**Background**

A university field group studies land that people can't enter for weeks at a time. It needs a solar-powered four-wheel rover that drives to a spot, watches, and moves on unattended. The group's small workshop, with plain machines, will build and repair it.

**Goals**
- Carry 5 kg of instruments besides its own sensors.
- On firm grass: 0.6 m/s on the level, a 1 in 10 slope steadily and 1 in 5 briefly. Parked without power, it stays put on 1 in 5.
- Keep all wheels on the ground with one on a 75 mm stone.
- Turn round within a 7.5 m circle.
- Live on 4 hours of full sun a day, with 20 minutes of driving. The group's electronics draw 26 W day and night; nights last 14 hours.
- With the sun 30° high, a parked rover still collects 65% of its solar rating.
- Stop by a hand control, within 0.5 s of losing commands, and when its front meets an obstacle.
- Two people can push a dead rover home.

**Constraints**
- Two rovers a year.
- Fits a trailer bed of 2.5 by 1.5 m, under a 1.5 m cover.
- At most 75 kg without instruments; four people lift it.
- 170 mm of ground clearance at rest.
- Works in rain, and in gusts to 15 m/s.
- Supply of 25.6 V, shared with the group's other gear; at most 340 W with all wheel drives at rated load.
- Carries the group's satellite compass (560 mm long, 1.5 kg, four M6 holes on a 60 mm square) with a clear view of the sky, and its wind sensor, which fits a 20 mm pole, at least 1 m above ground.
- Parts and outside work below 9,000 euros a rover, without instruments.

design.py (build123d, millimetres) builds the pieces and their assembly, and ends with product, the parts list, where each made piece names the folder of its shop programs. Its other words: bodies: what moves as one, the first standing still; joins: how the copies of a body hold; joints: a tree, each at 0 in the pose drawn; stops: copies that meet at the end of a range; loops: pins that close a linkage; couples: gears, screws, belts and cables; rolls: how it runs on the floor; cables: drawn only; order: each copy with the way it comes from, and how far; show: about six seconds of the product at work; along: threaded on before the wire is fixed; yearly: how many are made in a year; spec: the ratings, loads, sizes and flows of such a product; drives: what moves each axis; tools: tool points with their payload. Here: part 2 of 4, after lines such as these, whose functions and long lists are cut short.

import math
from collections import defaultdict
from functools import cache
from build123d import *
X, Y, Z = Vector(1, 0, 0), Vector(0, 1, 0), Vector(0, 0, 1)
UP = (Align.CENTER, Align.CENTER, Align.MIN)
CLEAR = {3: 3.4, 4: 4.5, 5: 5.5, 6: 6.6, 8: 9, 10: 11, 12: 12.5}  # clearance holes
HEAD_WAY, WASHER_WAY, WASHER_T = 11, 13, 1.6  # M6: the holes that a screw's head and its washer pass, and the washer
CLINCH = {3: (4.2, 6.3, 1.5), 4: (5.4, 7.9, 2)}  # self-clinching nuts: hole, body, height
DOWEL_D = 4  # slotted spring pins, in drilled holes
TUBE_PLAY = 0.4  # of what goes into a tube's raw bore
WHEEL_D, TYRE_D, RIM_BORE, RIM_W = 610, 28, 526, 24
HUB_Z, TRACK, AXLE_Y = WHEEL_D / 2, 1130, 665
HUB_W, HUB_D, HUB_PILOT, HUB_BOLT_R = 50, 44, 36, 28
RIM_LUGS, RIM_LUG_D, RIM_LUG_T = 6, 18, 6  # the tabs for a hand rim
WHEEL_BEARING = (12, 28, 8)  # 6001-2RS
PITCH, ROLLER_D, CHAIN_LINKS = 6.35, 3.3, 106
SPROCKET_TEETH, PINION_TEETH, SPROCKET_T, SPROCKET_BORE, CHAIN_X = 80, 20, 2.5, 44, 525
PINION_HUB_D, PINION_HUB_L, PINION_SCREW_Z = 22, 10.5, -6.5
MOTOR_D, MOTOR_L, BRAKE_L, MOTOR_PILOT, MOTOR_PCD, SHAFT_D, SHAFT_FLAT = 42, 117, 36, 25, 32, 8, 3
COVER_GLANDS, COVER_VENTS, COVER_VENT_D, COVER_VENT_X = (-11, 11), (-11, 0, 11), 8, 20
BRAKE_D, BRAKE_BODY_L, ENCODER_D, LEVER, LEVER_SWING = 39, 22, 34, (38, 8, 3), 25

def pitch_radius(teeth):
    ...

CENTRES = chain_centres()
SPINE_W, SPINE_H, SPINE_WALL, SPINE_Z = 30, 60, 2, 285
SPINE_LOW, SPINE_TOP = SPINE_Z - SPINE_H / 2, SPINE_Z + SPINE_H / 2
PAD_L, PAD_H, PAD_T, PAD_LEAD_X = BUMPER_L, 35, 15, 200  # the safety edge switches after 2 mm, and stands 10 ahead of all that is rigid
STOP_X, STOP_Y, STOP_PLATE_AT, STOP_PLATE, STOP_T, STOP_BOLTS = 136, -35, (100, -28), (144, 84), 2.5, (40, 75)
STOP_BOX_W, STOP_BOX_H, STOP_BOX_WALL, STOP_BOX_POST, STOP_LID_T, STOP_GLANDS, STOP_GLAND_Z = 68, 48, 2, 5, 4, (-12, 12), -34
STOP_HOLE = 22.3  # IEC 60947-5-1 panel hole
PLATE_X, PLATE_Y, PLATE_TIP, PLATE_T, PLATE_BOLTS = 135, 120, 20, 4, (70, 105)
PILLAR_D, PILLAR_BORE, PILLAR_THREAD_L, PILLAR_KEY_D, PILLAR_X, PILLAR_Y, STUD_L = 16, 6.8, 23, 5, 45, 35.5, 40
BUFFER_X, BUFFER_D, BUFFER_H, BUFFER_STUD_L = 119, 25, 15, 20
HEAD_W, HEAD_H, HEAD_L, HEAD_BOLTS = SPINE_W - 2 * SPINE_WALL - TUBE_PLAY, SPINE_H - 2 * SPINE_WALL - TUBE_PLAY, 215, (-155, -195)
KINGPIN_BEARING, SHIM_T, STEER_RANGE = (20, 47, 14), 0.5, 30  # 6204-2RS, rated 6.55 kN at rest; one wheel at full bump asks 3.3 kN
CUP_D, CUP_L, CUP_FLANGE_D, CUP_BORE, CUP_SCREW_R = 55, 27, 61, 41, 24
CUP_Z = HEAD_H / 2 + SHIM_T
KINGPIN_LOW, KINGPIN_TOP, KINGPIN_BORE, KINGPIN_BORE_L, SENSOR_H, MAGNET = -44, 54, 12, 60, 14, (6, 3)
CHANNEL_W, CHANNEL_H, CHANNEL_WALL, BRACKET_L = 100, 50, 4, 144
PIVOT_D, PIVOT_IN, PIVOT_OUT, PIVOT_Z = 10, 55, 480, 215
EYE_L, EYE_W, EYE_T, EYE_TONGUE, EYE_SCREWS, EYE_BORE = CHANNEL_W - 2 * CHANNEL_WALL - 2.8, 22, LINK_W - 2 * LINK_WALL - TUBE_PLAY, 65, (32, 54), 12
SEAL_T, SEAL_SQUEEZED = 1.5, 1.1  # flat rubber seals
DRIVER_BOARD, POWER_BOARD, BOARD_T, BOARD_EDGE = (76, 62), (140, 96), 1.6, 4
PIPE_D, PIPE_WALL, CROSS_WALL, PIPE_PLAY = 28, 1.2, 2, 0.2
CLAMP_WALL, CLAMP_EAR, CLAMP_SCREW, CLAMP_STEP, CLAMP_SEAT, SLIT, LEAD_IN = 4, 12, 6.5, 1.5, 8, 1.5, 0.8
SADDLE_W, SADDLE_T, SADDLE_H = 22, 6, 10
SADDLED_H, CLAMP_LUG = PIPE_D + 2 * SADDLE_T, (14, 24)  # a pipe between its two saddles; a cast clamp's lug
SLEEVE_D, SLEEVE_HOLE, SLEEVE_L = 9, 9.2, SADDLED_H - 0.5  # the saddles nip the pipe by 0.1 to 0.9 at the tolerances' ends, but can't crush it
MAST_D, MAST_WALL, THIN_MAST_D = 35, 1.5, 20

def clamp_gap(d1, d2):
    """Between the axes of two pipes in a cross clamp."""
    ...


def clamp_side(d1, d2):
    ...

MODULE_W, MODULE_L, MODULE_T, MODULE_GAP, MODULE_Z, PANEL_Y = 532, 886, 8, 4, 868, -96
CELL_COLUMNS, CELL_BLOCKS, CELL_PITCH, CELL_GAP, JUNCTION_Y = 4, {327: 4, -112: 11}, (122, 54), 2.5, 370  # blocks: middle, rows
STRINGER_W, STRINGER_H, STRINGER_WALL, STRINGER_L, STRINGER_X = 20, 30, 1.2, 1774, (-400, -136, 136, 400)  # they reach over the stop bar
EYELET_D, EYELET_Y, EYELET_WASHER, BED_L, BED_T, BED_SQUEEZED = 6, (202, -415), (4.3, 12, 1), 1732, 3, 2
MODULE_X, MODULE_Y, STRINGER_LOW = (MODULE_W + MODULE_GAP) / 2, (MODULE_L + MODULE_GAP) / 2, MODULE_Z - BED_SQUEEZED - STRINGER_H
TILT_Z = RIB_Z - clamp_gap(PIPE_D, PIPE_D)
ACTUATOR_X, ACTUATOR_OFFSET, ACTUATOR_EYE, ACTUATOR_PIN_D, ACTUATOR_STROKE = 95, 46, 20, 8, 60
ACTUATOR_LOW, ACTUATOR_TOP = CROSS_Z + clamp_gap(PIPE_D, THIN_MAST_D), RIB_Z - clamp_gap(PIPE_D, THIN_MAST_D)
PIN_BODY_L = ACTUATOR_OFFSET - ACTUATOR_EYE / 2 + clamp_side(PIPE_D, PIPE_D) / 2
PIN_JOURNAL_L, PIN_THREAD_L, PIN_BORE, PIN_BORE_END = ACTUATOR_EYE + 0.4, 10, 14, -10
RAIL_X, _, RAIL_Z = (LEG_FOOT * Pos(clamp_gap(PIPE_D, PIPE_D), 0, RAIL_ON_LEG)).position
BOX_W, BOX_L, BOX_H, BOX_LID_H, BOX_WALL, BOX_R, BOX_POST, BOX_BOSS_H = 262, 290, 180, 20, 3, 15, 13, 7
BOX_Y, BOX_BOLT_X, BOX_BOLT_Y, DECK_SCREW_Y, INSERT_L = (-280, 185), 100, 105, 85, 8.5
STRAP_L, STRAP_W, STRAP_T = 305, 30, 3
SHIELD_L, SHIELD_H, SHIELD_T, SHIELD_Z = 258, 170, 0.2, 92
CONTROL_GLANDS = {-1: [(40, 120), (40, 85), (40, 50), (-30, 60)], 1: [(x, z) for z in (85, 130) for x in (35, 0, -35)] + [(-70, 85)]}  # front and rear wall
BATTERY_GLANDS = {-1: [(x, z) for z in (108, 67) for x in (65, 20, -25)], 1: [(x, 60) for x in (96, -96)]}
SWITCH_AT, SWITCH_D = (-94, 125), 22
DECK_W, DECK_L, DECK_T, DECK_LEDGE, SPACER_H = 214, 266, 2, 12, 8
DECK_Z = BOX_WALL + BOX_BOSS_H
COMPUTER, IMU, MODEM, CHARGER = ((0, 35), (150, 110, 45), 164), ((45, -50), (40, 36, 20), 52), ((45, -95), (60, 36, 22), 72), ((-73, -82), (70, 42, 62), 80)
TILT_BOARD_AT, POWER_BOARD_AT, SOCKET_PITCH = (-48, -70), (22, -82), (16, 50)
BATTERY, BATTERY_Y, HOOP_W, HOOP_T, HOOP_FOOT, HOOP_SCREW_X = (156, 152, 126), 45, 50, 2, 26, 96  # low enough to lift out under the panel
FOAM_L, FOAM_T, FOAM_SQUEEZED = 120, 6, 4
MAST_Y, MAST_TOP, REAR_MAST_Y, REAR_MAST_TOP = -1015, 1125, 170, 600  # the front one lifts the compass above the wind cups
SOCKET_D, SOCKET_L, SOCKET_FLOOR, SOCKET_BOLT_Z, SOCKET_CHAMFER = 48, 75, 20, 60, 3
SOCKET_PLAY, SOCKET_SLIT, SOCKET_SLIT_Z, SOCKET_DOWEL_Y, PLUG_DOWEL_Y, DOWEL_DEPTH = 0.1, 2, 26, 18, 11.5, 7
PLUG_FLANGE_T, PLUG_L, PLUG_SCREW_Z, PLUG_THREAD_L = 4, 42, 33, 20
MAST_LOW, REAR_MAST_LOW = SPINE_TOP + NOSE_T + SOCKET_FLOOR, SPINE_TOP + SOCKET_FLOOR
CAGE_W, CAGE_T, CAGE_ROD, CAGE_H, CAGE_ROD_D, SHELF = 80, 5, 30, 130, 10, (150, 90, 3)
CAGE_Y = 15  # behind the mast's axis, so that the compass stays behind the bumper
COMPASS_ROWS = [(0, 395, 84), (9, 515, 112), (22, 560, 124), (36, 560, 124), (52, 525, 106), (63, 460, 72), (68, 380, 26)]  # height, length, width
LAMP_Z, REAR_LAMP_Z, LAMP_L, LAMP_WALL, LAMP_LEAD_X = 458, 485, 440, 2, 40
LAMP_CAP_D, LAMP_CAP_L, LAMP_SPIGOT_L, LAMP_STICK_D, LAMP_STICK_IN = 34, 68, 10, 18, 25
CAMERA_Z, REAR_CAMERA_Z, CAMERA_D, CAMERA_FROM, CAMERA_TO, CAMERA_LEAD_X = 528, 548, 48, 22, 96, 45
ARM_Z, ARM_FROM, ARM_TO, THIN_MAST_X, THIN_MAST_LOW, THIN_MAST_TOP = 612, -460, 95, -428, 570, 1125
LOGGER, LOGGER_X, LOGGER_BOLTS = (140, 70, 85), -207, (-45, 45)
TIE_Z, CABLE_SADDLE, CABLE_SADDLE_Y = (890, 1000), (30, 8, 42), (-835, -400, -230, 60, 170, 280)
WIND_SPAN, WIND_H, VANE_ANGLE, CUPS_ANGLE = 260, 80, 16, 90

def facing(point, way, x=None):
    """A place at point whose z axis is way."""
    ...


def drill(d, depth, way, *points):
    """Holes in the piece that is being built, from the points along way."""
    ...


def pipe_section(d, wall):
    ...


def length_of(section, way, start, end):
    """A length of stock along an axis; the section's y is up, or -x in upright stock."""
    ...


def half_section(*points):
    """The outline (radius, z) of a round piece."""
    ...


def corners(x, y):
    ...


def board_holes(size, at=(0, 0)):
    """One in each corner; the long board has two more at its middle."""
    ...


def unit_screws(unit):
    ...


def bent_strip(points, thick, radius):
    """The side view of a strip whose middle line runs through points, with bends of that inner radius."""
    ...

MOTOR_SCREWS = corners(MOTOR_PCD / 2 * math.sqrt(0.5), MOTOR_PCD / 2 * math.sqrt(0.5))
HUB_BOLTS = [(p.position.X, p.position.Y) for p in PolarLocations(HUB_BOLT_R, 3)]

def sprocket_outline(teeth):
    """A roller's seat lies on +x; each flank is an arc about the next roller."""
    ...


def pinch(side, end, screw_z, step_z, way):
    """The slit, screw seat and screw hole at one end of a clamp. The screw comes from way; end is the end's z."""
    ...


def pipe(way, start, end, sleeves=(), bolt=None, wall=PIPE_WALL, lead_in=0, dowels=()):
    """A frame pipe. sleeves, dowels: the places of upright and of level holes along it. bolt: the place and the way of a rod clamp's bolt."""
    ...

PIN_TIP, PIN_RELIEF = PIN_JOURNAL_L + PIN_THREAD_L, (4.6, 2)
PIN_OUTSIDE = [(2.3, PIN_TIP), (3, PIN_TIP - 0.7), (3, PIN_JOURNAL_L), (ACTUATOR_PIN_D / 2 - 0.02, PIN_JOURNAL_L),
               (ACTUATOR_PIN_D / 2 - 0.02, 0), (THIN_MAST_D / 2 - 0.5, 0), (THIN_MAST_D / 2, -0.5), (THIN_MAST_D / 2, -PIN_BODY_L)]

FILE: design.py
@cache
def make_actuator_pin():
    """M6 at the tip, with its relief."""
    with BuildPart() as pin:
        revolve(half_section((0, PIN_TIP), *PIN_OUTSIDE, (0, -PIN_BODY_L)), Axis.Z)
        extrude(Plane.XY.offset(PIN_JOURNAL_L) * pipe_section(ACTUATOR_PIN_D, (ACTUATOR_PIN_D - PIN_RELIEF[0]) / 2), amount=PIN_RELIEF[1], mode=Mode.SUBTRACT)
        drill(PIN_BORE, PIN_BODY_L, -Z, Z * PIN_BORE_END)
    return pin.part


# ---------------------------------------------------------------- inside and under the boxes


@cache
def make_box_strap():
    with BuildPart() as strap:
        with BuildSketch():
            RectangleRounded(STRAP_L, STRAP_W, 5)
        extrude(amount=STRAP_T)
        drill(CLEAR[6], STRAP_T, Z, (RAIL_X, 0), (-RAIL_X, 0))
        drill(CLEAR[5], STRAP_T, Z, (BOX_BOLT_X, 0), (-BOX_BOLT_X, 0))
    return strap.part


HOOP_SCREWS = [(x, BATTERY_Y + y) for x, y in corners(HOOP_SCREW_X, 15)]
DECK_SCREWS = corners(BOX_BOLT_X, DECK_SCREW_Y)
DECK_NUTS = {"Control": {3: board_holes(DRIVER_BOARD, TILT_BOARD_AT), 4: unit_screws(COMPUTER) + unit_screws(IMU) + unit_screws(MODEM)},
             "Battery": {3: board_holes(POWER_BOARD, POWER_BOARD_AT), 4: unit_screws(CHARGER) + HOOP_SCREWS}}


def deck(nuts, *windows):
    """windows: the middle and the size of what stands there, and by how much the window is larger."""
    with BuildPart() as plate:
        with BuildSketch():
            RectangleRounded(DECK_W, DECK_L, 8)
            for middle, size, more in windows:
                with Locations(middle):
                    RectangleRounded(size[0] + more, size[1] + more, 2, mode=Mode.SUBTRACT)
        extrude(amount=DECK_T)
        drill(CLEAR[4], DECK_T, Z, *DECK_SCREWS)
        for d, points in nuts.items():
            drill(CLINCH[d][0], DECK_T, Z, *points)
    return plate.part


@cache
def make_control_deck():
    return deck(DECK_NUTS["Control"], (*COMPUTER[:2], -DECK_LEDGE), (TILT_BOARD_AT, DRIVER_BOARD, -2 * DECK_LEDGE))


@cache
def make_battery_deck():
    return deck(DECK_NUTS["Battery"], ((0, BATTERY_Y), BATTERY, 1.5), (POWER_BOARD_AT, POWER_BOARD, -2 * DECK_LEDGE))


HOOP_H = BATTERY[2] + FOAM_SQUEEZED - BOX_BOSS_H - DECK_T
HOOP_HALF = [(BATTERY[0] / 2 + HOOP_FOOT, HOOP_T / 2), (BATTERY[0] / 2 + HOOP_T, HOOP_T / 2), (BATTERY[0] / 2 + HOOP_T, HOOP_H + HOOP_T / 2)]
HOOP_LINE = [(-x, z) for x, z in HOOP_HALF] + HOOP_HALF[::-1]


@cache
def make_battery_hoop():
    with BuildPart() as hoop:
        extrude(Plane.XZ * bent_strip(HOOP_LINE, HOOP_T, HOOP_T), amount=HOOP_W / 2, both=True)
        drill(CLEAR[4], HOOP_T, Z, *[(x, y - BATTERY_Y) for x, y in HOOP_SCREWS])
    return hoop.part


@cache
def make_copper_shield():
    with BuildPart() as shield:
        with BuildSketch():
            RectangleRounded(SHIELD_L, SHIELD_H, 4)
        extrude(amount=SHIELD_T)
    return shield.part


# ---------------------------------------------------------------- masts


def mast(length):
    with BuildPart() as tube:
        length_of(pipe_section(MAST_D, MAST_WALL), Z, 0, length)
        drill(CLEAR[6], MAST_D, X, (-MAST_D / 2, 0, SOCKET_BOLT_Z - SOCKET_FLOOR))
        drill(CLEAR[5], MAST_D / 2, -Y, Z * (length - PLUG_SCREW_Z))
    return tube.part


@cache
def make_front_mast():
    return mast(MAST_TOP - MAST_LOW)


@cache
def make_rear_mast():
    return mast(REAR_MAST_TOP - REAR_MAST_LOW)


SOCKET_BORE = MAST_D + SOCKET_PLAY


@cache
def make_mast_socket():
    """Slit into two jaws, which the cross bolt draws onto the mast. A pin in its foot clocks it."""
    with BuildPart() as socket:
        Cylinder(SOCKET_D / 2, SOCKET_L, align=UP)
        chamfer(socket.edges().group_by(Axis.Z)[-1], SOCKET_CHAMFER)
        drill(SOCKET_BORE, SOCKET_L, Z, Z * SOCKET_FLOOR)
        chamfer(socket.edges().group_by(Axis.Z)[-1].sort_by(SortBy.RADIUS)[0], LEAD_IN)
        drill(10, SOCKET_FLOOR, Z, (0, 0))  # tapped M10
        drill(CLEAR[6], SOCKET_D, X, (-SOCKET_D / 2, 0, SOCKET_BOLT_Z))
        drill(DOWEL_D, DOWEL_DEPTH + 1, Z, (0, SOCKET_DOWEL_Y))
        with Locations(Z * SOCKET_SLIT_Z):
            Box(SOCKET_SLIT, SOCKET_D, SOCKET_L, align=UP, mode=Mode.SUBTRACT)
    return socket.part


PLUG_R = (MAST_D - TUBE_PLAY) / 2 - MAST_WALL
PLUG_OUTSIDE = [(PLUG_R - 1, -PLUG_L), (PLUG_R, 1 - PLUG_L), (PLUG_R, 0), (MAST_D / 2, 0), (MAST_D / 2, PLUG_FLANGE_T)]


@cache
def make_mast_plug():
    with BuildPart() as plug:
        revolve(half_section((0, -PLUG_L), *PLUG_OUTSIDE, (0, PLUG_FLANGE_T)), Axis.Z)
        drill(10, PLUG_THREAD_L + 5, -Z, Z * PLUG_FLANGE_T)  # tapped M10
        drill(5, MAST_D, Y, (0, -MAST_D / 2, -PLUG_SCREW_Z))  # tapped M5
        drill(DOWEL_D, DOWEL_DEPTH + 1, -Z, (0, PLUG_DOWEL_Y, PLUG_FLANGE_T))
    return plug.part


def cage_plate(length, width, thick, *holes):
    with BuildPart() as plate:
        with BuildSketch():
            RectangleRounded(length, width, 8)
        extrude(amount=thick)
        drill(CLEAR[6], thick, Z, *corners(CAGE_ROD, CAGE_ROD))
        for d, y in holes:
            drill(d, thick, Z, (0, y))
    return plate.part


@cache
def make_cage_base():
    return cage_plate(CAGE_W, CAGE_W, CAGE_T, (CLEAR[10], -CAGE_Y), (DOWEL_D, PLUG_DOWEL_Y - CAGE_Y))


@cache
def make_compass_shelf():
    return cage_plate(*SHELF, (30, 0))


@cache
def make_cage_rod():
    with BuildPart() as rod:
        length_of(pipe_section(CAGE_ROD_D, PIPE_WALL), Z, 0, CAGE_H)
    return rod.part


@cache
def make_weather_arm():
    return pipe(X, ARM_FROM, ARM_TO, [*(LOGGER_X + x for x in LOGGER_BOLTS), *STOP_BOLTS], (THIN_MAST_X, Z))


@cache
def make_weather_mast():
    with BuildPart() as tube:
        length_of(pipe_section(THIN_MAST_D, PIPE_WALL), Z, THIN_MAST_LOW, THIN_MAST_TOP)
    return tube.part


@cache
def make_lamp_tube():
    with BuildPart() as tube:
        length_of(pipe_section(PIPE_D, LAMP_WALL), X, -LAMP_L / 2, LAMP_L / 2)
        drill(4.5, PIPE_D / 2, -Z, X * LAMP_LEAD_X)  # it looks down, and the lead is potted in it
    return tube.part


CAP_R = (PIPE_D - TUBE_PLAY) / 2 - LAMP_WALL
CAP_OUTSIDE = [(CAP_R - 0.5, -LAMP_SPIGOT_L), (CAP_R, 0.5 - LAMP_SPIGOT_L), (CAP_R, 0), (LAMP_CAP_D / 2, 0), (LAMP_CAP_D / 2, LAMP_CAP_L - 4), (LAMP_CAP_D / 2 - 4, LAMP_CAP_L)]


@cache
def make_lamp_cap():
    with BuildPart() as cap:
        revolve(half_section((0, -LAMP_SPIGOT_L), *CAP_OUTSIDE, (0, LAMP_CAP_L)), Axis.Z)
        drill(LAMP_STICK_D, LAMP_SPIGOT_L + LAMP_STICK_IN, Z, -Z * LAMP_SPIGOT_L)
    return cap.part


# ---------------------------------------------------------------- standard parts

CAP_HEAD = {3: (5.5, 2.5), 4: (7, 3), 5: (8.5, 4), 6: (10, 5), 8: (13, 6), 10: (16, 8)}  # ISO 4762: head, key
LOCK_NUT = {4: (7, 3.2, 5), 5: (8, 4.7, 6.2), 6: (10, 5.2, 7), 8: (13, 6.8, 9.2), 12: (18, 10.8, 14.4)}  # ISO 10511: flats, hexagon, height


def hexagon(flats, z, height, mode=Mode.ADD):
    extrude(Plane.XY.offset(z) * Face(Wire.make_polygon([(X * flats / math.sqrt(3)).rotate(Axis.Z, 60 * k) for k in range(6)])), amount=height, dir=Z, mode=mode)


@cache
def make_screw(d, length):
    head, key = CAP_HEAD[d]
    with BuildPart() as screw:
        revolve(half_section((0, -length), (0.4 * d, -length), (d / 2, 0.1 * d - length), (d / 2, 0), (head / 2, 0), (head / 2, 0.9 * d), (head / 2 - 0.1 * d, d), (0, d)), Axis.Z)
        hexagon(key, 0.45 * d, d, Mode.SUBTRACT)
    return screw.part


@cache
def make_set_screw(d, length):
    with BuildPart() as screw:
        revolve(half_section((0, -length), (0.4 * d, -length), (d / 2, 0.1 * d - length), (d / 2, 0), (0, 0)), Axis.Z)
        hexagon(d / 2, -d / 2, d / 2, Mode.SUBTRACT)
    return screw.part


@cache
def make_clinch_nut(d):
    shank, body, height = CLINCH[d]
    with BuildPart() as nut:
        revolve(half_section((d / 2, -0.9), (shank / 2, -0.9), (shank / 2, 0), (body / 2, 0), (body / 2, height), (d / 2, height)), Axis.Z)
    return nut.part


@cache
def make_tapping_screw(length):
    with BuildPart() as screw:
        revolve(half_section((0, -length), (0.3, -length), (1.45, 2.3 - length), (1.45, 0), (2.75, 0), (2.75, 1.4), (1.8, 2.4), (0, 2.4)), Axis.Z)
        with Locations(Pos(0, 0, 2.4), Pos(0, 0, 2.4) * Rot(0, 0, 90)):
            Box(3, 0.7, 2.4, mode=Mode.SUBTRACT)
    return screw.part


@cache
def make_nut(d):
    flats, body, height = LOCK_NUT[d]
    with BuildPart() as nut:
        hexagon(flats, 0, body)
        with Locations(Z * body):
            Cone(0.47 * flats, 0.4 * flats, height - body, align=UP)
        drill(d, height, Z, (0, 0))
    return nut.part


@cache
def make_ring(bore, d, height):
    """Washers, shims, spacers, seals and magnets."""
    with BuildPart() as ring:
        Cylinder(d / 2, height, align=UP)
        if bore:
            drill(bore, height, Z, (0, 0))
    return ring.part


@cache
def make_thin_nut(d, flats, height):
    with BuildPart() as nut:
        hexagon(flats, 0, height)
        drill(d, height, Z, (0, 0))
    return nut.part


def race_d(bearing):
    return bearing[0] + 0.32 * (bearing[1] - bearing[0])


@cache
def make_inner_ring(bearing):
    return make_ring(bearing[0], race_d(bearing), bearing[2])


@cache
def make_outer_ring(bearing):
    """With its balls and its two seals, which lie below the faces."""
    r, land, out, w = race_d(bearing) / 2 + 0.05, bearing[1] / 2 - 2, bearing[1] / 2, bearing[2]
    with BuildPart() as ring:
        revolve(half_section((r, 0.3), (land, 0.3), (land, 0), (out, 0), (out, w), (land, w), (land, w - 0.3), (r, w - 0.3)), Axis.Z)
    return ring.part


@cache
def make_pivot_bush():
    r = PIVOT_D / 2 + 0.02
    with BuildPart() as bush:
        revolve(half_section((r, -10), (EYE_BORE / 2, -10), (EYE_BORE / 2, 0), (9, 0), (9, 1), (r, 1)), Axis.Z)
    return bush.part


@cache
def make_pivot_screw():
    """ISO 7379 shoulder screw 10 x 100, M8."""
    r = PIVOT_D / 2 - 0.02
    with BuildPart() as screw:
        revolve(half_section((0, -CHANNEL_W - 13), (3.4, -CHANNEL_W - 13), (4, -CHANNEL_W - 12.4), (4, -CHANNEL_W), (r, -CHANNEL_W), (r, 0), (8, 0), (8, 6.3), (7.3, 7), (0, 7)), Axis.Z)
        hexagon(5, 3, 4, Mode.SUBTRACT)
    return screw.part


@cache
def make_gland():
    with BuildPart() as gland:
        revolve(half_section((0, -8), (6, -8), (6, 5.5), (8.4, 5.5), (8.4, 16), (6, 22), (0, 22)), Axis.Z)
        hexagon(15, 0, 3.5)
        drill(6.5, 30, Z, -Z * 8)
    return gland.part


@cache
def make_buffer():
    with BuildPart() as buffer:
        Cylinder(BUFFER_D / 2, BUFFER_H, align=UP)
        fillet(buffer.edges().group_by(Axis.Z)[-1], 3)
        with Locations(-Z * BUFFER_STUD_L):
            Cylinder(4, BUFFER_STUD_L, align=UP)
    return buffer.part


@cache
def make_spring_pin(length):
    with BuildPart() as pin:
        Cylinder(DOWEL_D / 2, length, align=UP)
        chamfer(pin.edges().filter_by(GeomType.CIRCLE), 0.4)
        drill(0.6 * DOWEL_D, length, Z, (0, 0))
        with Locations(X * DOWEL_D / 2):
            Box(DOWEL_D, 0.4, length, align=UP, mode=Mode.SUBTRACT)
    return pin.part


@cache
def make_stud():
    with BuildPart() as stud:
        with Locations(-Z * STUD_L):
            Cylinder(4, STUD_L, align=UP)
        chamfer(stud.edges().filter_by(GeomType.CIRCLE), 0.6)
    return stud.part


@cache
def make_pipe_clamp():
    """A cast cross connector of the pipe system: two slit sleeves, each with a lug for its screw."""
    side, gap = clamp_side(PIPE_D, PIPE_D), clamp_gap(PIPE_D, PIPE_D)
    low, top = -PIPE_D / 2, gap + PIPE_D / 2
    with BuildPart() as clamp:
        with Locations(facing((0, 0, 0), -Z, X), facing(Z * gap, Z, Y)):
            Cylinder(side / 2 - 0.5, side, rotation=(0, 90, 0))
            Box(*CLAMP_LUG, PIPE_D / 2 + CLAMP_EAR, align=UP)
        Cylinder(PIPE_D / 2 - 2, gap, align=UP)
        drill(PIPE_D + PIPE_PLAY, side, X, (-side / 2, 0, 0))
        drill(PIPE_D + PIPE_PLAY, side, Y, (0, -side / 2, gap))
        chamfer(clamp.edges().filter_by(GeomType.CIRCLE).group_by(SortBy.RADIUS)[0], LEAD_IN)
        pinch(side, low - CLAMP_EAR, low - CLAMP_SCREW, low - CLAMP_STEP, Y)
        pinch(side, top + CLAMP_EAR, top + CLAMP_SCREW, top + CLAMP_STEP, X)
    return clamp.part


@cache
def make_saddle():
    """Flat below; a pipe along x lies in its groove."""
    with BuildPart() as saddle:
        Box(SADDLE_W, SADDLE_W, SADDLE_H, align=UP)
        drill(PIPE_D, SADDLE_W, X, (-SADDLE_W / 2, 0, SADDLE_T + PIPE_D / 2))
        drill(SLEEVE_HOLE, SADDLE_H, Z, (0, 0))
    return saddle.part


@cache
def make_pipe_cap():
    with BuildPart() as cap:
        with Locations(-Z * 30):
            Cylinder(PIPE_D / 2 + 3, 34, align=UP)
        fillet(cap.edges().group_by(Axis.Z)[-1], 3)
        drill(PIPE_D - 0.8, 30, -Z, (0, 0))
    return cap.part


@cache
def make_pipe_plug(d, wall=PIPE_WALL):
    r = d / 2 - wall + 0.04  # its ribs are drawn as they lie in the pipe
    with BuildPart() as plug:
        revolve(half_section((0, 0), (r - 2, 0), (r - 2, -12), (r - 0.8, -12), (r, -11), (r, 0), (d / 2, 0), (d / 2, 1.2), (d / 2 - 1, 2), (0, 2)), Axis.Z)
    return plug.part


@cache
def make_foam_pad():
    with BuildPart() as pad:
        Box(FOAM_L, HOOP_W, FOAM_T, align=UP)
    return pad.part


@cache
def make_cable_saddle():
    width, length, height = CABLE_SADDLE
    with BuildPart() as saddle:
        with BuildSketch(Plane.XZ):
            with Locations((0, height / 2)):
                RectangleRounded(width, height, 4)
                RectangleRounded(width - 3, height - 3, 2.5, mode=Mode.SUBTRACT)
        extrude(amount=length / 2, both=True)
        Box(width - 2, width - 2, 1.4, align=UP)  # adhesive foot
    return saddle.part


TIED_AT = -MAST_D / 2 - 3  # the middle of the compass cable


@cache
def make_cable_tie():
    """Round the mast and the compass cable."""
    with BuildPart() as tie:
        for grow, mode in ((1.3, Mode.ADD), (0, Mode.SUBTRACT)):
            with BuildSketch():
                with BuildLine():
                    big, small, a = MAST_D / 2 + grow, 3 + grow, math.degrees(math.acos((MAST_D / 2 - 3) / -TIED_AT))
                    round_mast, round_cable = CenterArc((0, 0), big, a - 180, 360 - 2 * a), CenterArc((TIED_AT, 0), small, 180 - a, 2 * a)
                    Line(round_mast @ 1, round_cable @ 0)
                    Line(round_cable @ 1, round_mast @ 0)
                make_face()
            extrude(amount=2.4, both=True, mode=mode)
        with Locations(X * (MAST_D / 2 + 3.3)):
            Box(5.6, 8, 7.9)
    return tie.part


# ---------------------------------------------------------------- bought units


@cache
def make_tyre():
    # Its foot, which lies under the rim's flanges, is drawn round like its tread
    with BuildPart() as tyre:
        Torus((WHEEL_D - TYRE_D) / 2, TYRE_D / 2)
    return tyre.part


@cache
def make_wheel():
    """Three spokes, each forked toward the two ends of the hub."""
    rim, half = RIM_BORE / 2, HUB_W / 2
    with BuildPart() as wheel:
        with BuildSketch(Plane.XZ) as fork:
            Polygon((15, -half + 1), (40, -half + 1), (200, -10), (rim + 4, -8), (rim + 4, 8), (200, 10), (40, half - 1), (15, half - 1), align=None)
            Polygon((38, -14), (190, -1.5), (190, 1.5), (38, 14), align=None, mode=Mode.SUBTRACT)
        revolve(axis=Axis.Z)
        with BuildSketch():
            with BuildLine():
                Polyline((rim + 6, 40), (rim - 1, 32))
                ThreePointArc((rim - 1, 32), (rim - 10, 16), (rim - 32, 10))
                Polyline((rim - 32, 10), (0, 13), (0, 0))
                mirror(about=Plane.XZ)
                Line((rim + 6, 40), (rim + 6, -40))
            spoke = make_face(mode=Mode.PRIVATE)
            with PolarLocations(0, 3):
                add(spoke)
        extrude(amount=HUB_W, both=True, mode=Mode.INTERSECT)
        with BuildSketch(Plane.XZ) as section:
            with Locations((rim + 11, 0)):
                Rectangle(22, RIM_W)
            fillet(section.vertices().group_by(Axis.X)[0], 9)
            with Locations(((WHEEL_D - TYRE_D) / 2, 0)):
                Circle(TYRE_D / 2, mode=Mode.SUBTRACT)
        revolve(axis=Axis.Z)
        with PolarLocations(rim, RIM_LUGS, 180 / RIM_LUGS):
            Cylinder(RIM_LUG_D / 2, RIM_LUG_T)
        Cylinder(HUB_D / 2, HUB_W)
        with Locations(*HUB_BOLTS):
            Cylinder(8, HUB_W)
        with Locations(-Z * (half + 3)):
            Cylinder(HUB_PILOT / 2, 3, align=UP)
        drill(CLEAR[6], HUB_W, Z, *[(x, y, -half) for x, y in HUB_BOLTS])
        drill(WHEEL_BEARING[1] - 4, HUB_W, Z, -Z * half)
        for way in (Z, -Z):
            drill(WHEEL_BEARING[1] - 0.02, 20, way, way * (half - WHEEL_BEARING[2]))  # press fit for the 6001
    return wheel.part


def chain_pins():
    """The sprocket turns about the origin, the pinion at x = CENTRES."""
    big, small = pitch_radius(SPROCKET_TEETH), pitch_radius(PINION_TEETH)
    a = math.degrees(math.asin((big - small) / CENTRES))
    run, wrap = CENTRES * math.cos(math.radians(a)) / PITCH, PINION_TEETH * (0.5 - a / 180)
    pins = []
    for s in range(CHAIN_LINKS):
        if s < run:
            pins.append(Vector(s * PITCH, big).rotate(Axis.Z, -a))
        elif s < run + wrap:
            pins.append(X * CENTRES + (Y * small).rotate(Axis.Z, -a - (s - run) * 360 / PINION_TEETH))
        elif s < 2 * run + wrap:
            pins.append(X * CENTRES + Vector((run + wrap - s) * PITCH, -small).rotate(Axis.Z, a))
        else:
            pins.append((-Y * big).rotate(Axis.Z, a - (s - 2 * run - wrap) * 360 / SPROCKET_TEETH))
    return pins


@cache
def make_chain():
    # Its plates are drawn as two bands
    pins = chain_pins()
    sides = []
    for s in (1, -1):  # the plates' outer and inner edge: full at each pin, waisted between
        points = []
        for before, pin, after in zip(pins[-1:] + pins, pins, pins[1:] + pins[:1]):
            points += [pin + Z.cross(after - before).normalized() * 3 * s, (pin + after) / 2 + Z.cross(after - pin).normalized() * 2.1 * s]
        sides.append(Wire.make_polygon(points))
    plates = Face(sides[0], [sides[1]])
    with BuildPart() as chain:
        for z in (-3.2, 1.55):
            extrude(Pos(0, 0, z) * plates, amount=1.65, dir=Z)
        with Locations(*pins):
            Cylinder(ROLLER_D / 2, 3.1)
    return chain.part


@cache
def make_pinion():
    with BuildPart() as pinion:
        extrude(sprocket_outline(PINION_TEETH), amount=1.4, both=True)
        with Locations(-Z * PINION_HUB_L):
            Cylinder(PINION_HUB_D / 2, PINION_HUB_L, align=UP)
        with BuildSketch():  # the bore has the shaft's flat
            Circle(SHAFT_D / 2)
            with Locations((SHAFT_FLAT + SHAFT_D / 2, 0)):
                Rectangle(SHAFT_D, SHAFT_D, mode=Mode.SUBTRACT)
        extrude(amount=PINION_HUB_L, both=True, mode=Mode.SUBTRACT)
        drill(4, PINION_HUB_D, X, Z * PINION_SCREW_Z)
    return pinion.part


@cache
def make_gearmotor():
    """The gearbox's face lies on z = 0."""
    r = MOTOR_D / 2
    with BuildPart() as motor:
        revolve(half_section((0, -MOTOR_L), (r - 1.5, -MOTOR_L), (r - 0.3, 1.2 - MOTOR_L), (r - 0.3, -50), (r, -50), (r, 0), (MOTOR_PILOT / 2, 0), (MOTOR_PILOT / 2, 2.5), (0, 2.5)), Axis.Z)
        drill(4, 8, -Z, *MOTOR_SCREWS)
        drill(SHAFT_D + 0.1, 12, Z, -Z * 8)
    return motor.part


@cache
def make_motor_brake():
    """The spring-applied brake, and the encoder's cap behind it."""
    r, cap = BRAKE_D / 2, ENCODER_D / 2
    with BuildPart() as brake:
        revolve(half_section((0, 0), (r, 0), (r, -BRAKE_BODY_L), (cap, -BRAKE_BODY_L), (cap, 2 - BRAKE_L), (cap - 2, -BRAKE_L), (0, -BRAKE_L)), Axis.Z)
        with Locations(*[(0, y, -BRAKE_L) for y in COVER_GLANDS]):
            Box(12, 7, 6)  # keyed sockets
    return brake.part


@cache
def make_brake_lever():
    """The hand release. Swung to its detent, it lifts the brake and opens the motor's circuit, so that a dead rover can be pushed."""
    with BuildPart() as lever:
        with BuildSketch():
            Circle(BRAKE_D / 2)
            with Locations((-LEVER[0] / 2, 0)):
                SlotOverall(*LEVER[:2])
            Circle(ENCODER_D / 2 + 0.05, mode=Mode.SUBTRACT)
        extrude(amount=-LEVER[2])
    return lever.part


@cache
def make_motor_shaft():
    with BuildPart() as shaft:
        with Locations(-Z * 8):
            Cylinder(SHAFT_D / 2, 30, align=UP)
        chamfer(shaft.edges().group_by(Axis.Z)[-1], 0.4)
        with Locations((SHAFT_FLAT + SHAFT_D / 2, 0, 6)):
            Box(SHAFT_D, SHAFT_D, 16, align=UP, mode=Mode.SUBTRACT)
    return shaft.part


@cache
def make_angle_sensor():
    with BuildPart() as sensor:
        Cylinder(CUP_D / 2, 4, align=UP)
        Cylinder(12, SENSOR_H, align=UP)
        drill(CLEAR[3], 4, Z, (CUP_SCREW_R, 0), (-CUP_SCREW_R, 0))
    return sensor.part


@cache
def make_module_laminate():
    with BuildPart() as module:
        Box(MODULE_W, MODULE_L, MODULE_T, align=UP)
        with Locations((0, JUNCTION_Y, -7)):
            Box(80, 50, 14)
        drill(EYELET_D, MODULE_T, Z, *[(x - MODULE_X, y) for x in STRINGER_X if x > 0 for y in EYELET_Y])
    return module.part


@cache
def make_module_cells():
    with BuildPart() as cells:
        for y, rows in CELL_BLOCKS.items():
            with Locations((0, y)):
                with GridLocations(*CELL_PITCH, CELL_COLUMNS, rows):
                    Box(CELL_PITCH[0] - CELL_GAP, CELL_PITCH[1] - CELL_GAP, 0.4, align=UP)
    return cells.part


ACTUATOR_L = ACTUATOR_TOP - ACTUATOR_LOW  # between its eyes at half stroke, as it is ordered
ACTUATOR_NUT_D, ACTUATOR_NUT_L, ACTUATOR_NUT_Z = 24, 20, 235  # the rod's nut, which meets the case at both ends of the stroke


def tilt_at(length):
    """The panel's tilt with the actuator's eyes this far apart, cut to 0.01 degrees."""
    top, low = ACTUATOR_TOP - TILT_Z, ACTUATOR_LOW - TILT_Z
    a, b = math.hypot(ACTUATOR_X, top), math.hypot(ACTUATOR_X, low)
    level_angle = math.atan2(top, ACTUATOR_X) - math.atan2(low, ACTUATOR_X)
    return int(100 * math.degrees(level_angle - math.acos((a * a + b * b - length * length) / (2 * a * b)))) / 100


TILT_ENDS = [tilt_at(ACTUATOR_L + s * ACTUATOR_STROKE / 2) for s in (1, -1)]


@cache
def make_actuator_case():
    """It hangs from its eye at the origin, with the motor at -x."""
    with BuildPart() as case:
        with BuildSketch(Plane.XY.offset(-14)):
            with Locations((-19, 0)):
                SlotCenterToCenter(38, 42)
        extrude(amount=-30)
        fillet(case.edges().filter_by(Plane.XY), 2.5)
        with Locations((-38, 0, -102)):
            Cylinder(17, 58, align=UP)
        with Locations(-Z * (ACTUATOR_L - 75)):
            Cylinder(15, ACTUATOR_L - 115, align=UP)
            Cylinder(17, 14, align=UP)  # end cap with the wiper
        with Locations(-Z * 8):
            Box(ACTUATOR_EYE, ACTUATOR_EYE, 16)
        Cylinder(ACTUATOR_EYE / 2, ACTUATOR_EYE, rotation=(90, 0, 0))
        drill(ACTUATOR_PIN_D + 0.05, ACTUATOR_EYE, Y, -Y * ACTUATOR_EYE / 2)
        drill(ACTUATOR_EYE + 0.2, ACTUATOR_NUT_Z, Z, -Z * ACTUATOR_L)
        drill(ACTUATOR_NUT_D + 0.2, ACTUATOR_NUT_L + ACTUATOR_STROKE, Z, Z * (ACTUATOR_NUT_Z - ACTUATOR_STROKE / 2 - ACTUATOR_L))
    return case.part


@cache
def make_actuator_rod():
    with BuildPart() as rod:
        with Locations(-Z * 10):
            Cylinder(ACTUATOR_EYE / 2, ACTUATOR_NUT_Z + 10, align=UP)
        with Locations(Z * ACTUATOR_NUT_Z):
            Cylinder(ACTUATOR_NUT_D / 2, ACTUATOR_NUT_L, align=UP)
        chamfer(rod.edges().group_by(Axis.Z)[0], 2)
        drill(ACTUATOR_PIN_D + 0.05, ACTUATOR_EYE, Y, -Y * ACTUATOR_EYE / 2)
    return rod.part


BOX_POSTS = corners(BOX_W / 2 - BOX_POST, BOX_L / 2 - BOX_POST)


def enclosure(glands, switch=None):
    """Its floor is closed: the inserts for the straps' screws and for the deck's are blind."""
    with BuildPart() as box:
        with BuildSketch():
            RectangleRounded(BOX_W, BOX_L, BOX_R)
        extrude(amount=BOX_H)
        fillet(box.edges().group_by(Axis.Z)[0], 3)
        with BuildSketch(Plane.XY.offset(BOX_WALL)):
            Rectangle(BOX_W - 2 * BOX_WALL, BOX_L - 2 * BOX_WALL)
            with Locations(*corners(BOX_W / 2, BOX_L / 2)):
                RectangleRounded(38, 38, 6, mode=Mode.SUBTRACT)
        extrude(amount=BOX_H, mode=Mode.SUBTRACT)
        with Locations(*corners(BOX_BOLT_X, BOX_BOLT_Y), *DECK_SCREWS):
            Cylinder(8, DECK_Z, align=UP)
        drill(5, INSERT_L, Z, *corners(BOX_BOLT_X, BOX_BOLT_Y))
        drill(4, INSERT_L, -Z, *[(x, y, DECK_Z) for x, y in DECK_SCREWS])
        drill(4, 14, -Z, *[(x, y, BOX_H) for x, y in BOX_POSTS])
        for end, spots in glands.items():
            drill(CLEAR[12], BOX_WALL, -Y * end, *[(x, end * BOX_L / 2, z) for x, z in spots])
        if switch:
            drill(SWITCH_D + 0.3, BOX_WALL, -Y, (switch[0], BOX_L / 2, switch[1]))
    return box.part


@cache
def make_control_box():
    return enclosure(CONTROL_GLANDS)


@cache
def make_battery_box():
    return enclosure(BATTERY_GLANDS, SWITCH_AT)


@cache
def make_box_lid():
    # The gasket that its maker foams into its rim is drawn as part of it
    with BuildPart() as lid:
        with BuildSketch():
            RectangleRounded(BOX_W, BOX_L, BOX_R)
        extrude(amount=BOX_LID_H)
        fillet(lid.edges().group_by(Axis.Z)[-1], 6)
        with BuildSketch():
            Rectangle(BOX_W - 2 * BOX_WALL, BOX_L - 2 * BOX_WALL)
            with Locations(*corners(BOX_W / 2, BOX_L / 2)):
                RectangleRounded(38, 38, 6, mode=Mode.SUBTRACT)
        extrude(amount=BOX_LID_H - BOX_WALL, mode=Mode.SUBTRACT)
        drill(CLEAR[4], BOX_LID_H, Z, *BOX_POSTS)
        drill(8, BOX_LID_H, Z, *[(x, y, BOX_LID_H - 5) for x, y in BOX_POSTS])
    return lid.part


def socket_grid(unit):
    length, width, _ = unit[1]
    return length // 20, 1 + (width > SOCKET_PITCH[1])


@cache
def make_unit(unit):
    """An electronic unit on a flange with two screw holes."""
    _, (length, width, height), span = unit
    with BuildPart() as case:
        Box(length, width, height, align=UP)
        fillet(case.edges().filter_by(Axis.Z), 3)
        Box(span + 9, width - 8, 2, align=UP)
        drill(CLEAR[4], 2, Z, (span / 2, 0), (-span / 2, 0))
        with Locations((0, 0, height)):
            with GridLocations(*SOCKET_PITCH, *socket_grid(unit)):
                Box(12, 9, 8)  # keyed sockets
    return case.part


BATTERY_POSTS = [(x, -BATTERY[1] / 2 + 20, BATTERY[2]) for x in (-45, 45)]


@cache
def make_battery():
    with BuildPart() as battery:
        Box(*BATTERY, align=UP)
        fillet(battery.edges(), 4)
        with Locations(*BATTERY_POSTS):
            Cylinder(7, 8, align=UP)
    return battery.part


@cache
def make_main_switch():
    with BuildPart() as switch:
        revolve(half_section((0, -30), (9, -30), (9, -10), (SWITCH_D / 2, -10), (SWITCH_D / 2, 0), (16, 0), (16, 8), (0, 8)), Axis.Z)
        with Locations(Z * 8):
            Box(8, 30, 14, align=UP)
    return switch.part


EMERGENCY_STOP_D = 22  # threaded body in the hole
EMERGENCY_STOP_COLLAR = 29.5  # collar diameter
EMERGENCY_STOP_COLLAR_H = 11  # collar height
EMERGENCY_STOP_HEAD = 40  # mushroom head diameter
EMERGENCY_STOP_HEAD_H = 19  # head height
EMERGENCY_STOP_RISE = 39  # head's top above the panel, without a key
EMERGENCY_STOP_TRAVEL = 5  # travel to the latch
EMERGENCY_STOP_KEY_D = 0  # lock barrel in the head, 0 for twist release
EMERGENCY_STOP_PANEL = 2  # panel thickness that it is drawn for
EMERGENCY_STOP_MAX_PANEL = 6  # thickest panel
EMERGENCY_STOP_NUT = 29  # fixing ring diameter
EMERGENCY_STOP_NUT_H = 6  # fixing ring height
EMERGENCY_STOP_DEEP = 47  # depth behind the panel's front, without solder tabs
EMERGENCY_STOP_BLOCK_W = 10  # width of one contact block
EMERGENCY_STOP_BLOCK_L = 38  # length of the contact blocks
EMERGENCY_STOP_BLOCKS = 2  # contact blocks side by side
EMERGENCY_STOP_SCREW = 5.5  # head of a terminal screw, turned from behind (0: solder tabs)
EMERGENCY_STOP_TERM_W = 0  # solder tab's width (0: screw terminals)
EMERGENCY_STOP_TERM_T = 0  # solder tab's thickness
EMERGENCY_STOP_TERM_L = 0  # solder tab's length


def make_emergency_stop_body():
    with BuildPart() as body:
        Cylinder(EMERGENCY_STOP_COLLAR / 2, EMERGENCY_STOP_COLLAR_H, align=(Align.CENTER, Align.CENTER, Align.MIN))
        fillet(body.edges().group_by(Axis.Z)[-1], 1.2)
        Cylinder(EMERGENCY_STOP_D / 2, EMERGENCY_STOP_MAX_PANEL + EMERGENCY_STOP_NUT_H + 2, rotation=(180, 0, 0), align=(Align.CENTER, Align.CENTER, Align.MIN))
        with Locations((0, 0, EMERGENCY_STOP_COLLAR_H)):
            Cylinder(0.41 * EMERGENCY_STOP_D + 0.15, 2 * EMERGENCY_STOP_TRAVEL + 2, mode=Mode.SUBTRACT)  # the head's stem slides here
    return body.part

def make_emergency_stop_head():
    with BuildPart() as head:
        with Locations((0, 0, EMERGENCY_STOP_RISE - EMERGENCY_STOP_HEAD_H / 2)):
            Cylinder(EMERGENCY_STOP_HEAD / 2, EMERGENCY_STOP_HEAD_H)
        fillet(head.edges().group_by(Axis.Z)[-1], 0.5 * EMERGENCY_STOP_HEAD_H)
        fillet(head.edges().group_by(Axis.Z)[0], 1.5)
        with Locations((0, 0, EMERGENCY_STOP_COLLAR_H - 0.8)):
            Cylinder(0.41 * EMERGENCY_STOP_D, EMERGENCY_STOP_RISE - EMERGENCY_STOP_COLLAR_H - 2, align=(Align.CENTER, Align.CENTER, Align.MIN))
        if EMERGENCY_STOP_KEY_D:
            with Locations((0, 0, EMERGENCY_STOP_RISE - 1)):
                Cylinder(EMERGENCY_STOP_KEY_D / 2, 5, align=(Align.CENTER, Align.CENTER, Align.MIN))
            with Locations((0, 0, EMERGENCY_STOP_RISE + 4)):
                Box(2, 0.55 * EMERGENCY_STOP_KEY_D, 6, mode=Mode.SUBTRACT)  # keyway
        else:
            with BuildSketch(Plane.XY.offset(EMERGENCY_STOP_RISE)):  # arrows that show the way to turn
                for a in (0, 120, 240):
                    SlotArc(CenterArc((0, 0), 0.19 * EMERGENCY_STOP_HEAD, a, 60), 0.035 * EMERGENCY_STOP_HEAD)
                    with Locations(Location((0.19 * EMERGENCY_STOP_HEAD * math.cos(math.radians(a)), 0.19 * EMERGENCY_STOP_HEAD * math.sin(math.radians(a)), 0), (0, 0, a + 30))):
                        RegularPolygon(0.07 * EMERGENCY_STOP_HEAD, 3)
            extrude(amount=-0.7, mode=Mode.SUBTRACT)
    return head.part


def make_emergency_stop_nut():
    with BuildPart() as nut:
        with Locations((0, 0, -EMERGENCY_STOP_PANEL - EMERGENCY_STOP_NUT_H / 2)):
            Cylinder(EMERGENCY_STOP_NUT / 2, EMERGENCY_STOP_NUT_H)
            with PolarLocations(EMERGENCY_STOP_NUT / 2, 12):
                Cylinder(0.05 * EMERGENCY_STOP_NUT, EMERGENCY_STOP_NUT_H, mode=Mode.SUBTRACT)
            Cylinder(EMERGENCY_STOP_D / 2, EMERGENCY_STOP_NUT_H, mode=Mode.SUBTRACT)
    return nut.part


def make_emergency_stop_contacts():
    top = -EMERGENCY_STOP_MAX_PANEL - EMERGENCY_STOP_NUT_H - 2
    with BuildPart() as contacts:
        with Locations((0, 0, top - 3)):
            Box(EMERGENCY_STOP_COLLAR, EMERGENCY_STOP_COLLAR, 6)  # coupling on the body's end
        fillet(contacts.edges().filter_by(Axis.Z), 2)
        with Locations((0, 0, (top - 6 - EMERGENCY_STOP_DEEP) / 2)):
            with GridLocations(EMERGENCY_STOP_BLOCK_W, 0, EMERGENCY_STOP_BLOCKS, 1):
                Box(EMERGENCY_STOP_BLOCK_W - 0.3, EMERGENCY_STOP_BLOCK_L, EMERGENCY_STOP_DEEP + top - 6)
        if EMERGENCY_STOP_SCREW:
            with GridLocations(EMERGENCY_STOP_BLOCK_W, EMERGENCY_STOP_BLOCK_L, EMERGENCY_STOP_BLOCKS, 2):
                with Locations((0, 0, 8 - EMERGENCY_STOP_DEEP)):
                    Box(4.5, 12, 4.5, mode=Mode.SUBTRACT)  # the wire goes in at the block's end
            with GridLocations(EMERGENCY_STOP_BLOCK_W, EMERGENCY_STOP_BLOCK_L - 10, EMERGENCY_STOP_BLOCKS, 2):
                with Locations((0, 0, -EMERGENCY_STOP_DEEP)):
                    Cylinder(EMERGENCY_STOP_SCREW / 2 + 0.5, 6, mode=Mode.SUBTRACT)
                with Locations((0, 0, 2.2 - EMERGENCY_STOP_DEEP)):
                    Cylinder(EMERGENCY_STOP_SCREW / 2, 2.4)  # terminal screw, sunk
                with Locations((0, 0, 1 - EMERGENCY_STOP_DEEP)):
                    Box(EMERGENCY_STOP_SCREW, 1, 1.6, mode=Mode.SUBTRACT)
        else:
            with Locations((0, 0, -EMERGENCY_STOP_DEEP - EMERGENCY_STOP_TERM_L / 2)):
                with GridLocations(EMERGENCY_STOP_BLOCK_W, EMERGENCY_STOP_BLOCK_L - 1.6 * EMERGENCY_STOP_TERM_W, EMERGENCY_STOP_BLOCKS, 2):
                    Box(EMERGENCY_STOP_TERM_W, EMERGENCY_STOP_TERM_T, EMERGENCY_STOP_TERM_L)
    return contacts.part


STOP_BOX_SCREWS = corners(STOP_BOX_W / 2 - STOP_BOX_POST, STOP_BOX_W / 2 - STOP_BOX_POST)


@cache
def make_stop_box():
    """It hangs from its closed end, at z = 0, under the stop button's nut."""
    with BuildPart() as box:
        with BuildSketch():
            RectangleRounded(STOP_BOX_W, STOP_BOX_W, STOP_BOX_POST)
        extrude(amount=-STOP_BOX_H)
        with BuildSketch(Plane.XY.offset(-STOP_BOX_WALL)):
            Rectangle(STOP_BOX_W - 2 * STOP_BOX_WALL, STOP_BOX_W - 2 * STOP_BOX_WALL)
            with Locations(*corners(STOP_BOX_W / 2, STOP_BOX_W / 2)):
                RectangleRounded(4 * STOP_BOX_POST, 4 * STOP_BOX_POST, 4, mode=Mode.SUBTRACT)  # corner posts
        extrude(amount=-STOP_BOX_H, mode=Mode.SUBTRACT)
        drill(STOP_HOLE, STOP_BOX_WALL, -Z, (0, 0))
        drill(2.3, 12, Z, *[(x, y, -STOP_BOX_H) for x, y in STOP_BOX_SCREWS])
        drill(CLEAR[12], STOP_BOX_WALL, -Y, *[(x, STOP_BOX_W / 2, STOP_GLAND_Z) for x in STOP_GLANDS])
    return box.part


@cache
def make_stop_box_lid():
    # The gasket that its maker foams into its rim is drawn as part of it
    with BuildPart() as lid:
        with BuildSketch():
            RectangleRounded(STOP_BOX_W, STOP_BOX_W, STOP_BOX_POST)
        extrude(amount=-STOP_LID_T)
        drill(CLEAR[3], STOP_LID_T, -Z, *STOP_BOX_SCREWS)
    return lid.part


@cache
def make_bumper_switch():
    with BuildPart() as pad:
        Box(PAD_L, PAD_H, PAD_T, align=UP)
        fillet(pad.edges().group_by(Axis.Z)[-1], 4)
    return pad.part


@cache
def make_compass():
    with BuildPart() as compass:
        for z, length, width in COMPASS_ROWS:
            with BuildSketch(Plane.XY.offset(z)):
                SlotOverall(length, width)
        loft()
        drill(6, 14, Z, *corners(CAGE_ROD, CAGE_ROD))
        with Locations(-Z * 35):
            Cylinder(10, 36, align=UP)  # plug
    return compass.part


@cache
def make_camera():
    """A ring clamps the mast at the origin; the camera stands out from it, and looks along +x."""
    # The ring's own screw is drawn as part of it
    with BuildPart() as camera:
        with Locations(facing(X * CAMERA_FROM, X)):
            Cylinder(CAMERA_D / 2, CAMERA_TO - CAMERA_FROM, align=UP)
        fillet(camera.edges().group_by(Axis.X)[0], 6)
        drill(CAMERA_D - 8, 8, -X, X * CAMERA_TO)
        Cylinder(MAST_D / 2 + 4, 24)
        Box(56, 22, 24)
        drill(MAST_D, 24, Z, -Z * 12)
        with Locations(-X * 25):
            Box(20, SLIT, 24, mode=Mode.SUBTRACT)
    return camera.part


@cache
def make_antenna():
    with BuildPart() as antenna:
        Cylinder(27, 28, align=UP)
        fillet(antenna.edges().group_by(Axis.Z)[-1], 10)
        with Locations(-Z * 14):
            Cylinder(5, 14, align=UP)
    return antenna.part


@cache
def make_light_stick():
    with BuildPart() as stick:
        Cylinder(LAMP_STICK_D / 2 - 0.1, LAMP_L + 2 * LAMP_STICK_IN, rotation=(0, 90, 0))
    return stick.part


@cache
def make_logger():
    with BuildPart() as logger:
        Box(*LOGGER, align=UP)
        fillet(logger.edges(), 5)
        with Locations(Z * LOGGER[2] / 2):
            Cylinder(10, LOGGER[0] + 44, rotation=(0, 90, 0))  # a gland at each end
        drill(6, 14, Z, *[(x, 0) for x in LOGGER_BOLTS])
    return logger.part


@cache
def make_wind_arm():
    """It sits on the weather mast, whose top is the origin."""
    with BuildPart() as arm:
        with Locations(Z * 12):
            Box(WIND_SPAN, 18, 20)
        fillet(arm.edges().filter_by(Axis.X), 5)
        with Locations(-Z * 25):
            Cylinder(16, 30, align=UP)
        for x, r in ((-WIND_SPAN / 2, 30), (WIND_SPAN / 2, 24)):
            with Locations((x, 0, 0)):
                Cylinder(13, 40, align=UP)
            with Locations((x, 0, 40)):
                Cone(r - 6, r, 12, align=UP)
            with Locations((x, 0, 52)):
                Cylinder(r, WIND_H - 52, align=UP)
            drill(5.1, 25, -Z, (x, 0, WIND_H))
        drill(THIN_MAST_D + PIPE_PLAY, 25, -Z, (0, 0))
        drill(4, 20, -Y, -Z * 12)
    return arm.part


def rotor_cap(r):
    revolve(half_section((0, -25), (2.5, -25), (2.5, 1), (r, 1), (r, 12), (r - 8, 22), (0, 24)), Axis.Z)


@cache
def make_wind_vane():
    with BuildPart() as vane:
        rotor_cap(29)
        with Locations((-22, 0, 12)):
            Cylinder(5, 124, rotation=(0, 90, 0))
        with BuildSketch(Plane.XZ) as fin:
            Polygon((34, 4), (88, 0), (90, 58), (46, 62), align=None)
            fillet(fin.vertices(), 16)
        extrude(amount=1.5, both=True)
    return vane.part


@cache
def make_wind_cups():
    with BuildPart() as cups:
        rotor_cap(22)
        with PolarLocations(31, 3):
            with Locations((0, -1.5, 12)):
                Box(24, 3, 7)
        with PolarLocations(60, 3):
            with Locations(Pos(0, 0, 12) * Rot(90, 0, 0)):
                Sphere(18, arc_size1=0, align=None)
                Sphere(16.5, arc_size1=0, align=None, mode=Mode.SUBTRACT)
    return cups.part


# ---------------------------------------------------------------- where each copy stands, and how it gets there

AT, BODIES = defaultdict(list), defaultdict(list)
ORDER, JOINS, JOINTS, LOOPS, COUPLES, STOPS, DRIVES, TYRES, CABLES = ([] for _ in range(9))


class Site:
    """A frame of reference on one body. It records the copies placed in it and the steps that put them there."""

    def __init__(self, place, body, steps):
        self.place, self.body, self.steps = place, body, steps

    def point(self, p):
        return [round(v, 3) for v in (self.place * Pos(Vector(p))).position]

    def way(self, v):
        return [round(c, 6) for c in (self.place * Pos(Vector(v))).position - self.place.position]

    def at(self, place=Location(), body=None):
        return Site(self.place * place, body or self.body, self.steps)

    def aside(self, place=Location(), body=None):
        """A group that is built on the bench."""
        return Site(self.place * place, body or self.body, [])

    def copy(self, piece, place=Location()):
        AT[piece].append(self.place * place)
        BODIES[self.body].append(name := f"{piece}-{len(AT[piece])}")
        return name

    def step(self, names, way, travel):
        self.steps.append({"put": names, "from": self.way(way), "travel": travel} if way else {"put": names})

    def onward(self, travel, move):
        """Before its last straight move, the piece of the last step came this way."""
        last = self.steps[-1]
        last["path"] = [list(Vector(last.pop("from")) * travel), list(move)]
        del last["travel"]

    def put(self, piece, place=Location(), way=None, travel=40):
        self.step([name := self.copy(piece, place)], way, travel)
        return name

    def several(self, piece, way, travel, *points):
        self.step(names := [self.copy(piece, facing(p, way)) for p in points], way, travel)
        return names

    def fit(self, group, name, way, travel):
        self.steps.append({"group": name, "steps": group.steps})
        self.step(["@" + name], way, travel)

    def screws(self, d, length, way, *points):
        """The heads bear at the points and look toward way."""
        return self.several(f"Tapping screw {d}x{length}" if d == 2.9 else f"Screw M{d}x{length}", way, length + 2, *points)

    def bolts(self, d, length, grip, way, *points, inside=0):
        """inside: the height of the tube in which the heads lie."""
        self.screws(d, length, way, *points)
        self.steps[-1]["travel"] += inside
        self.several(f"Nut M{d}", -way, length - grip + 2, *[Vector(p) - way * grip for p in points])

    def pipe_bolts(self, length, plate, *points, along=X, inside=0):
        """Down through a plate, and a pipe between two saddles, which a sleeve lines."""
        grip = plate + SADDLED_H
        self.several("Crush sleeve", -Z, SLEEVE_L + 2, *[Vector(p) - Z * plate for p in points])
        self.screws(6, length, Z, *points)
        self.steps[-1]["travel"] += inside
        self.step([self.copy("Saddle", facing(Vector(p) - Z * grip, Z, along)) for p in points], -Z, 25)
        for piece, below in (("Washer M6", grip), ("Nut M6", grip + WASHER_T)):
            self.several(piece, -Z, length - below + 2, *[Vector(p) - Z * below for p in points])

    def dowels(self, length, held, way, *points):
        """Spring pins, driven into the copy held. The points are their far ends."""
        JOINS.extend([pin, held, "press"] for pin in self.several(f"Spring pin {DOWEL_D}x{length}", way, length + 2, *points))

    def clinch(self, sheet, d, way, *points):
        JOINS.extend([nut, sheet, "press"] for nut in self.several(f"Clinch nut M{d}", way, 5, *points))

    def gland(self, out, wall, *points, piece="Gland", travel=10):
        """A seal outside the wall, and a lock nut inside."""
        self.several(f"{piece} seal", out, 10, *points)
        self.several(piece, out, travel, *[Vector(p) + out * SEAL_SQUEEZED for p in points])
        self.several(f"{piece} nut", -out, travel - 3, *[Vector(p) - out * wall for p in points])

    def plugs(self, pipe, way, start, end, piece="Pipe plug"):
        for out, reach in ((-way, start), (way, end)):
            JOINS.append([*self.several(piece, out, 15, way * reach), pipe, "press"])

    def pinch(self, clamp, held, z, way):
        self.screws(5, 20, way, way * CLAMP_SEAT + Z * z)
        JOINS.append([clamp, held, "clamp"])

    def pinch_first(self, clamp, held, d1=PIPE_D):
        self.pinch(clamp, held, -d1 / 2 - CLAMP_SCREW, Y)

    def pinch_second(self, clamp, held, d1=PIPE_D, d2=PIPE_D):
        self.pinch(clamp, held, clamp_gap(d1, d2) + d2 / 2 + CLAMP_SCREW, X)

    def rod_clamp(self, pipe, travel):
        """Its load would twist it round the pipe, so a bolt backs up its grip."""
        side = clamp_side(PIPE_D, THIN_MAST_D)
        self.pinch_first(clamp := self.put("Rod clamp", way=X, travel=travel), pipe)
        self.bolts(6, 45, side, Y, Y * side / 2)
        return clamp

    def joint(self, name, moves, point, axis, kind="hinge", **more):
        JOINTS.append({"name": name, "type": kind, "on": self.body, "moves": moves, "at": self.point(point), "axis": self.way(axis), **more})

    def bearing(self, kind, place, way, inner_body):
        rings = [self.copy(f"{kind} bearing outer ring", place), self.at(body=inner_body).copy(f"{kind} bearing inner ring", place)]
        self.step(rings, way, 20)
        return rings


def level(points, z):
    return [(x, y, z) for x, y in points]


frame = Site(Location(), "frame", ORDER)
front, rear = frame.at(Pos(0, -AXLE_Y, 0)), frame.at(Pos(0, AXLE_Y, 0), "rear axle")
PLATE_LOW, PLATE_TOP = SPINE_LOW - PLATE_T, SPINE_TOP + PLATE_T


def fit_front_axle():
    front.put("Axle plate", Pos(0, 0, PLATE_LOW), -Z)
    front.put("Axle plate", Pos(0, 0, SPINE_TOP), Z)
    front.bolts(6, 80, SPINE_H + 2 * PLATE_T, Z, *[(0, s * y, PLATE_TOP) for s in (1, -1) for y in PLATE_BOLTS])


def fit_steering():
    head = frame.aside(Pos(0, AXLE_Y, SPINE_Z))
    bar, pin = head.put("Steering head"), head.put("Kingpin", way=Z, travel=70)
    magnet = head.put("Sensor magnet", Pos(0, 0, KINGPIN_TOP - MAGNET[1]), Z)
    head.several("Set screw M6x12", Y, 15, Y * (KINGPIN_BEARING[0] / 2 + 12))
    JOINS.extend([[pin, bar, "press"], [magnet, pin, "glue"]])
    frame.fit(head, "steering head", Y, 100)
    frame.bolts(6, 70, SPINE_H, Z, *[(0, AXLE_Y + y, SPINE_TOP) for y in HEAD_BOLTS])
    frame.several("Kingpin shim", -Z, 30, (0, AXLE_Y, SPINE_Z - HEAD_H / 2))  # picked so that the plates just lie on the pillars
    for name, way in (("lower", -Z), ("upper", Z)):
        yoke = rear.aside(facing(Z * SPINE_Z, way, X))
        plate, cup = yoke.put("Axle plate", Pos(0, 0, SPINE_H / 2)), yoke.put("Bearing cup", Pos(0, 0, CUP_Z), -Z)
        outer, inner = yoke.bearing("Steering", Pos(0, 0, CUP_Z), -Z, "frame")
        JOINS.extend([[cup, plate, "press"], [outer, cup, "press"], [inner, pin, "press"]])
        rear.fit(yoke, f"{name} yoke", way, 40)
    rear.put("Boom", Pos(0, 0, SPINE_Z), Y, 80)
    rear.bolts(6, 80, SPINE_H + 2 * PLATE_T, Z, *[(0, y, PLATE_TOP) for y in PLATE_BOLTS])
    rear.put("Spine sleeve", Pos(0, REAR_MAST_Y, SPINE_Z - HEAD_H / 2), Y, 50)
    rear.put("Angle sensor", Pos(0, 0, SPINE_Z + CUP_Z + CUP_L), Z)
    rear.screws(3, 10, Z, *[(x, 0, SPINE_Z + CUP_Z + CUP_L + 4) for x in (CUP_SCREW_R, -CUP_SCREW_R)])
    frame.joint("steer", "rear axle", (0, AXLE_Y, SPINE_Z), Z, range=[-STEER_RANGE, STEER_RANGE])  # turned and held by the two rear wheels' drives
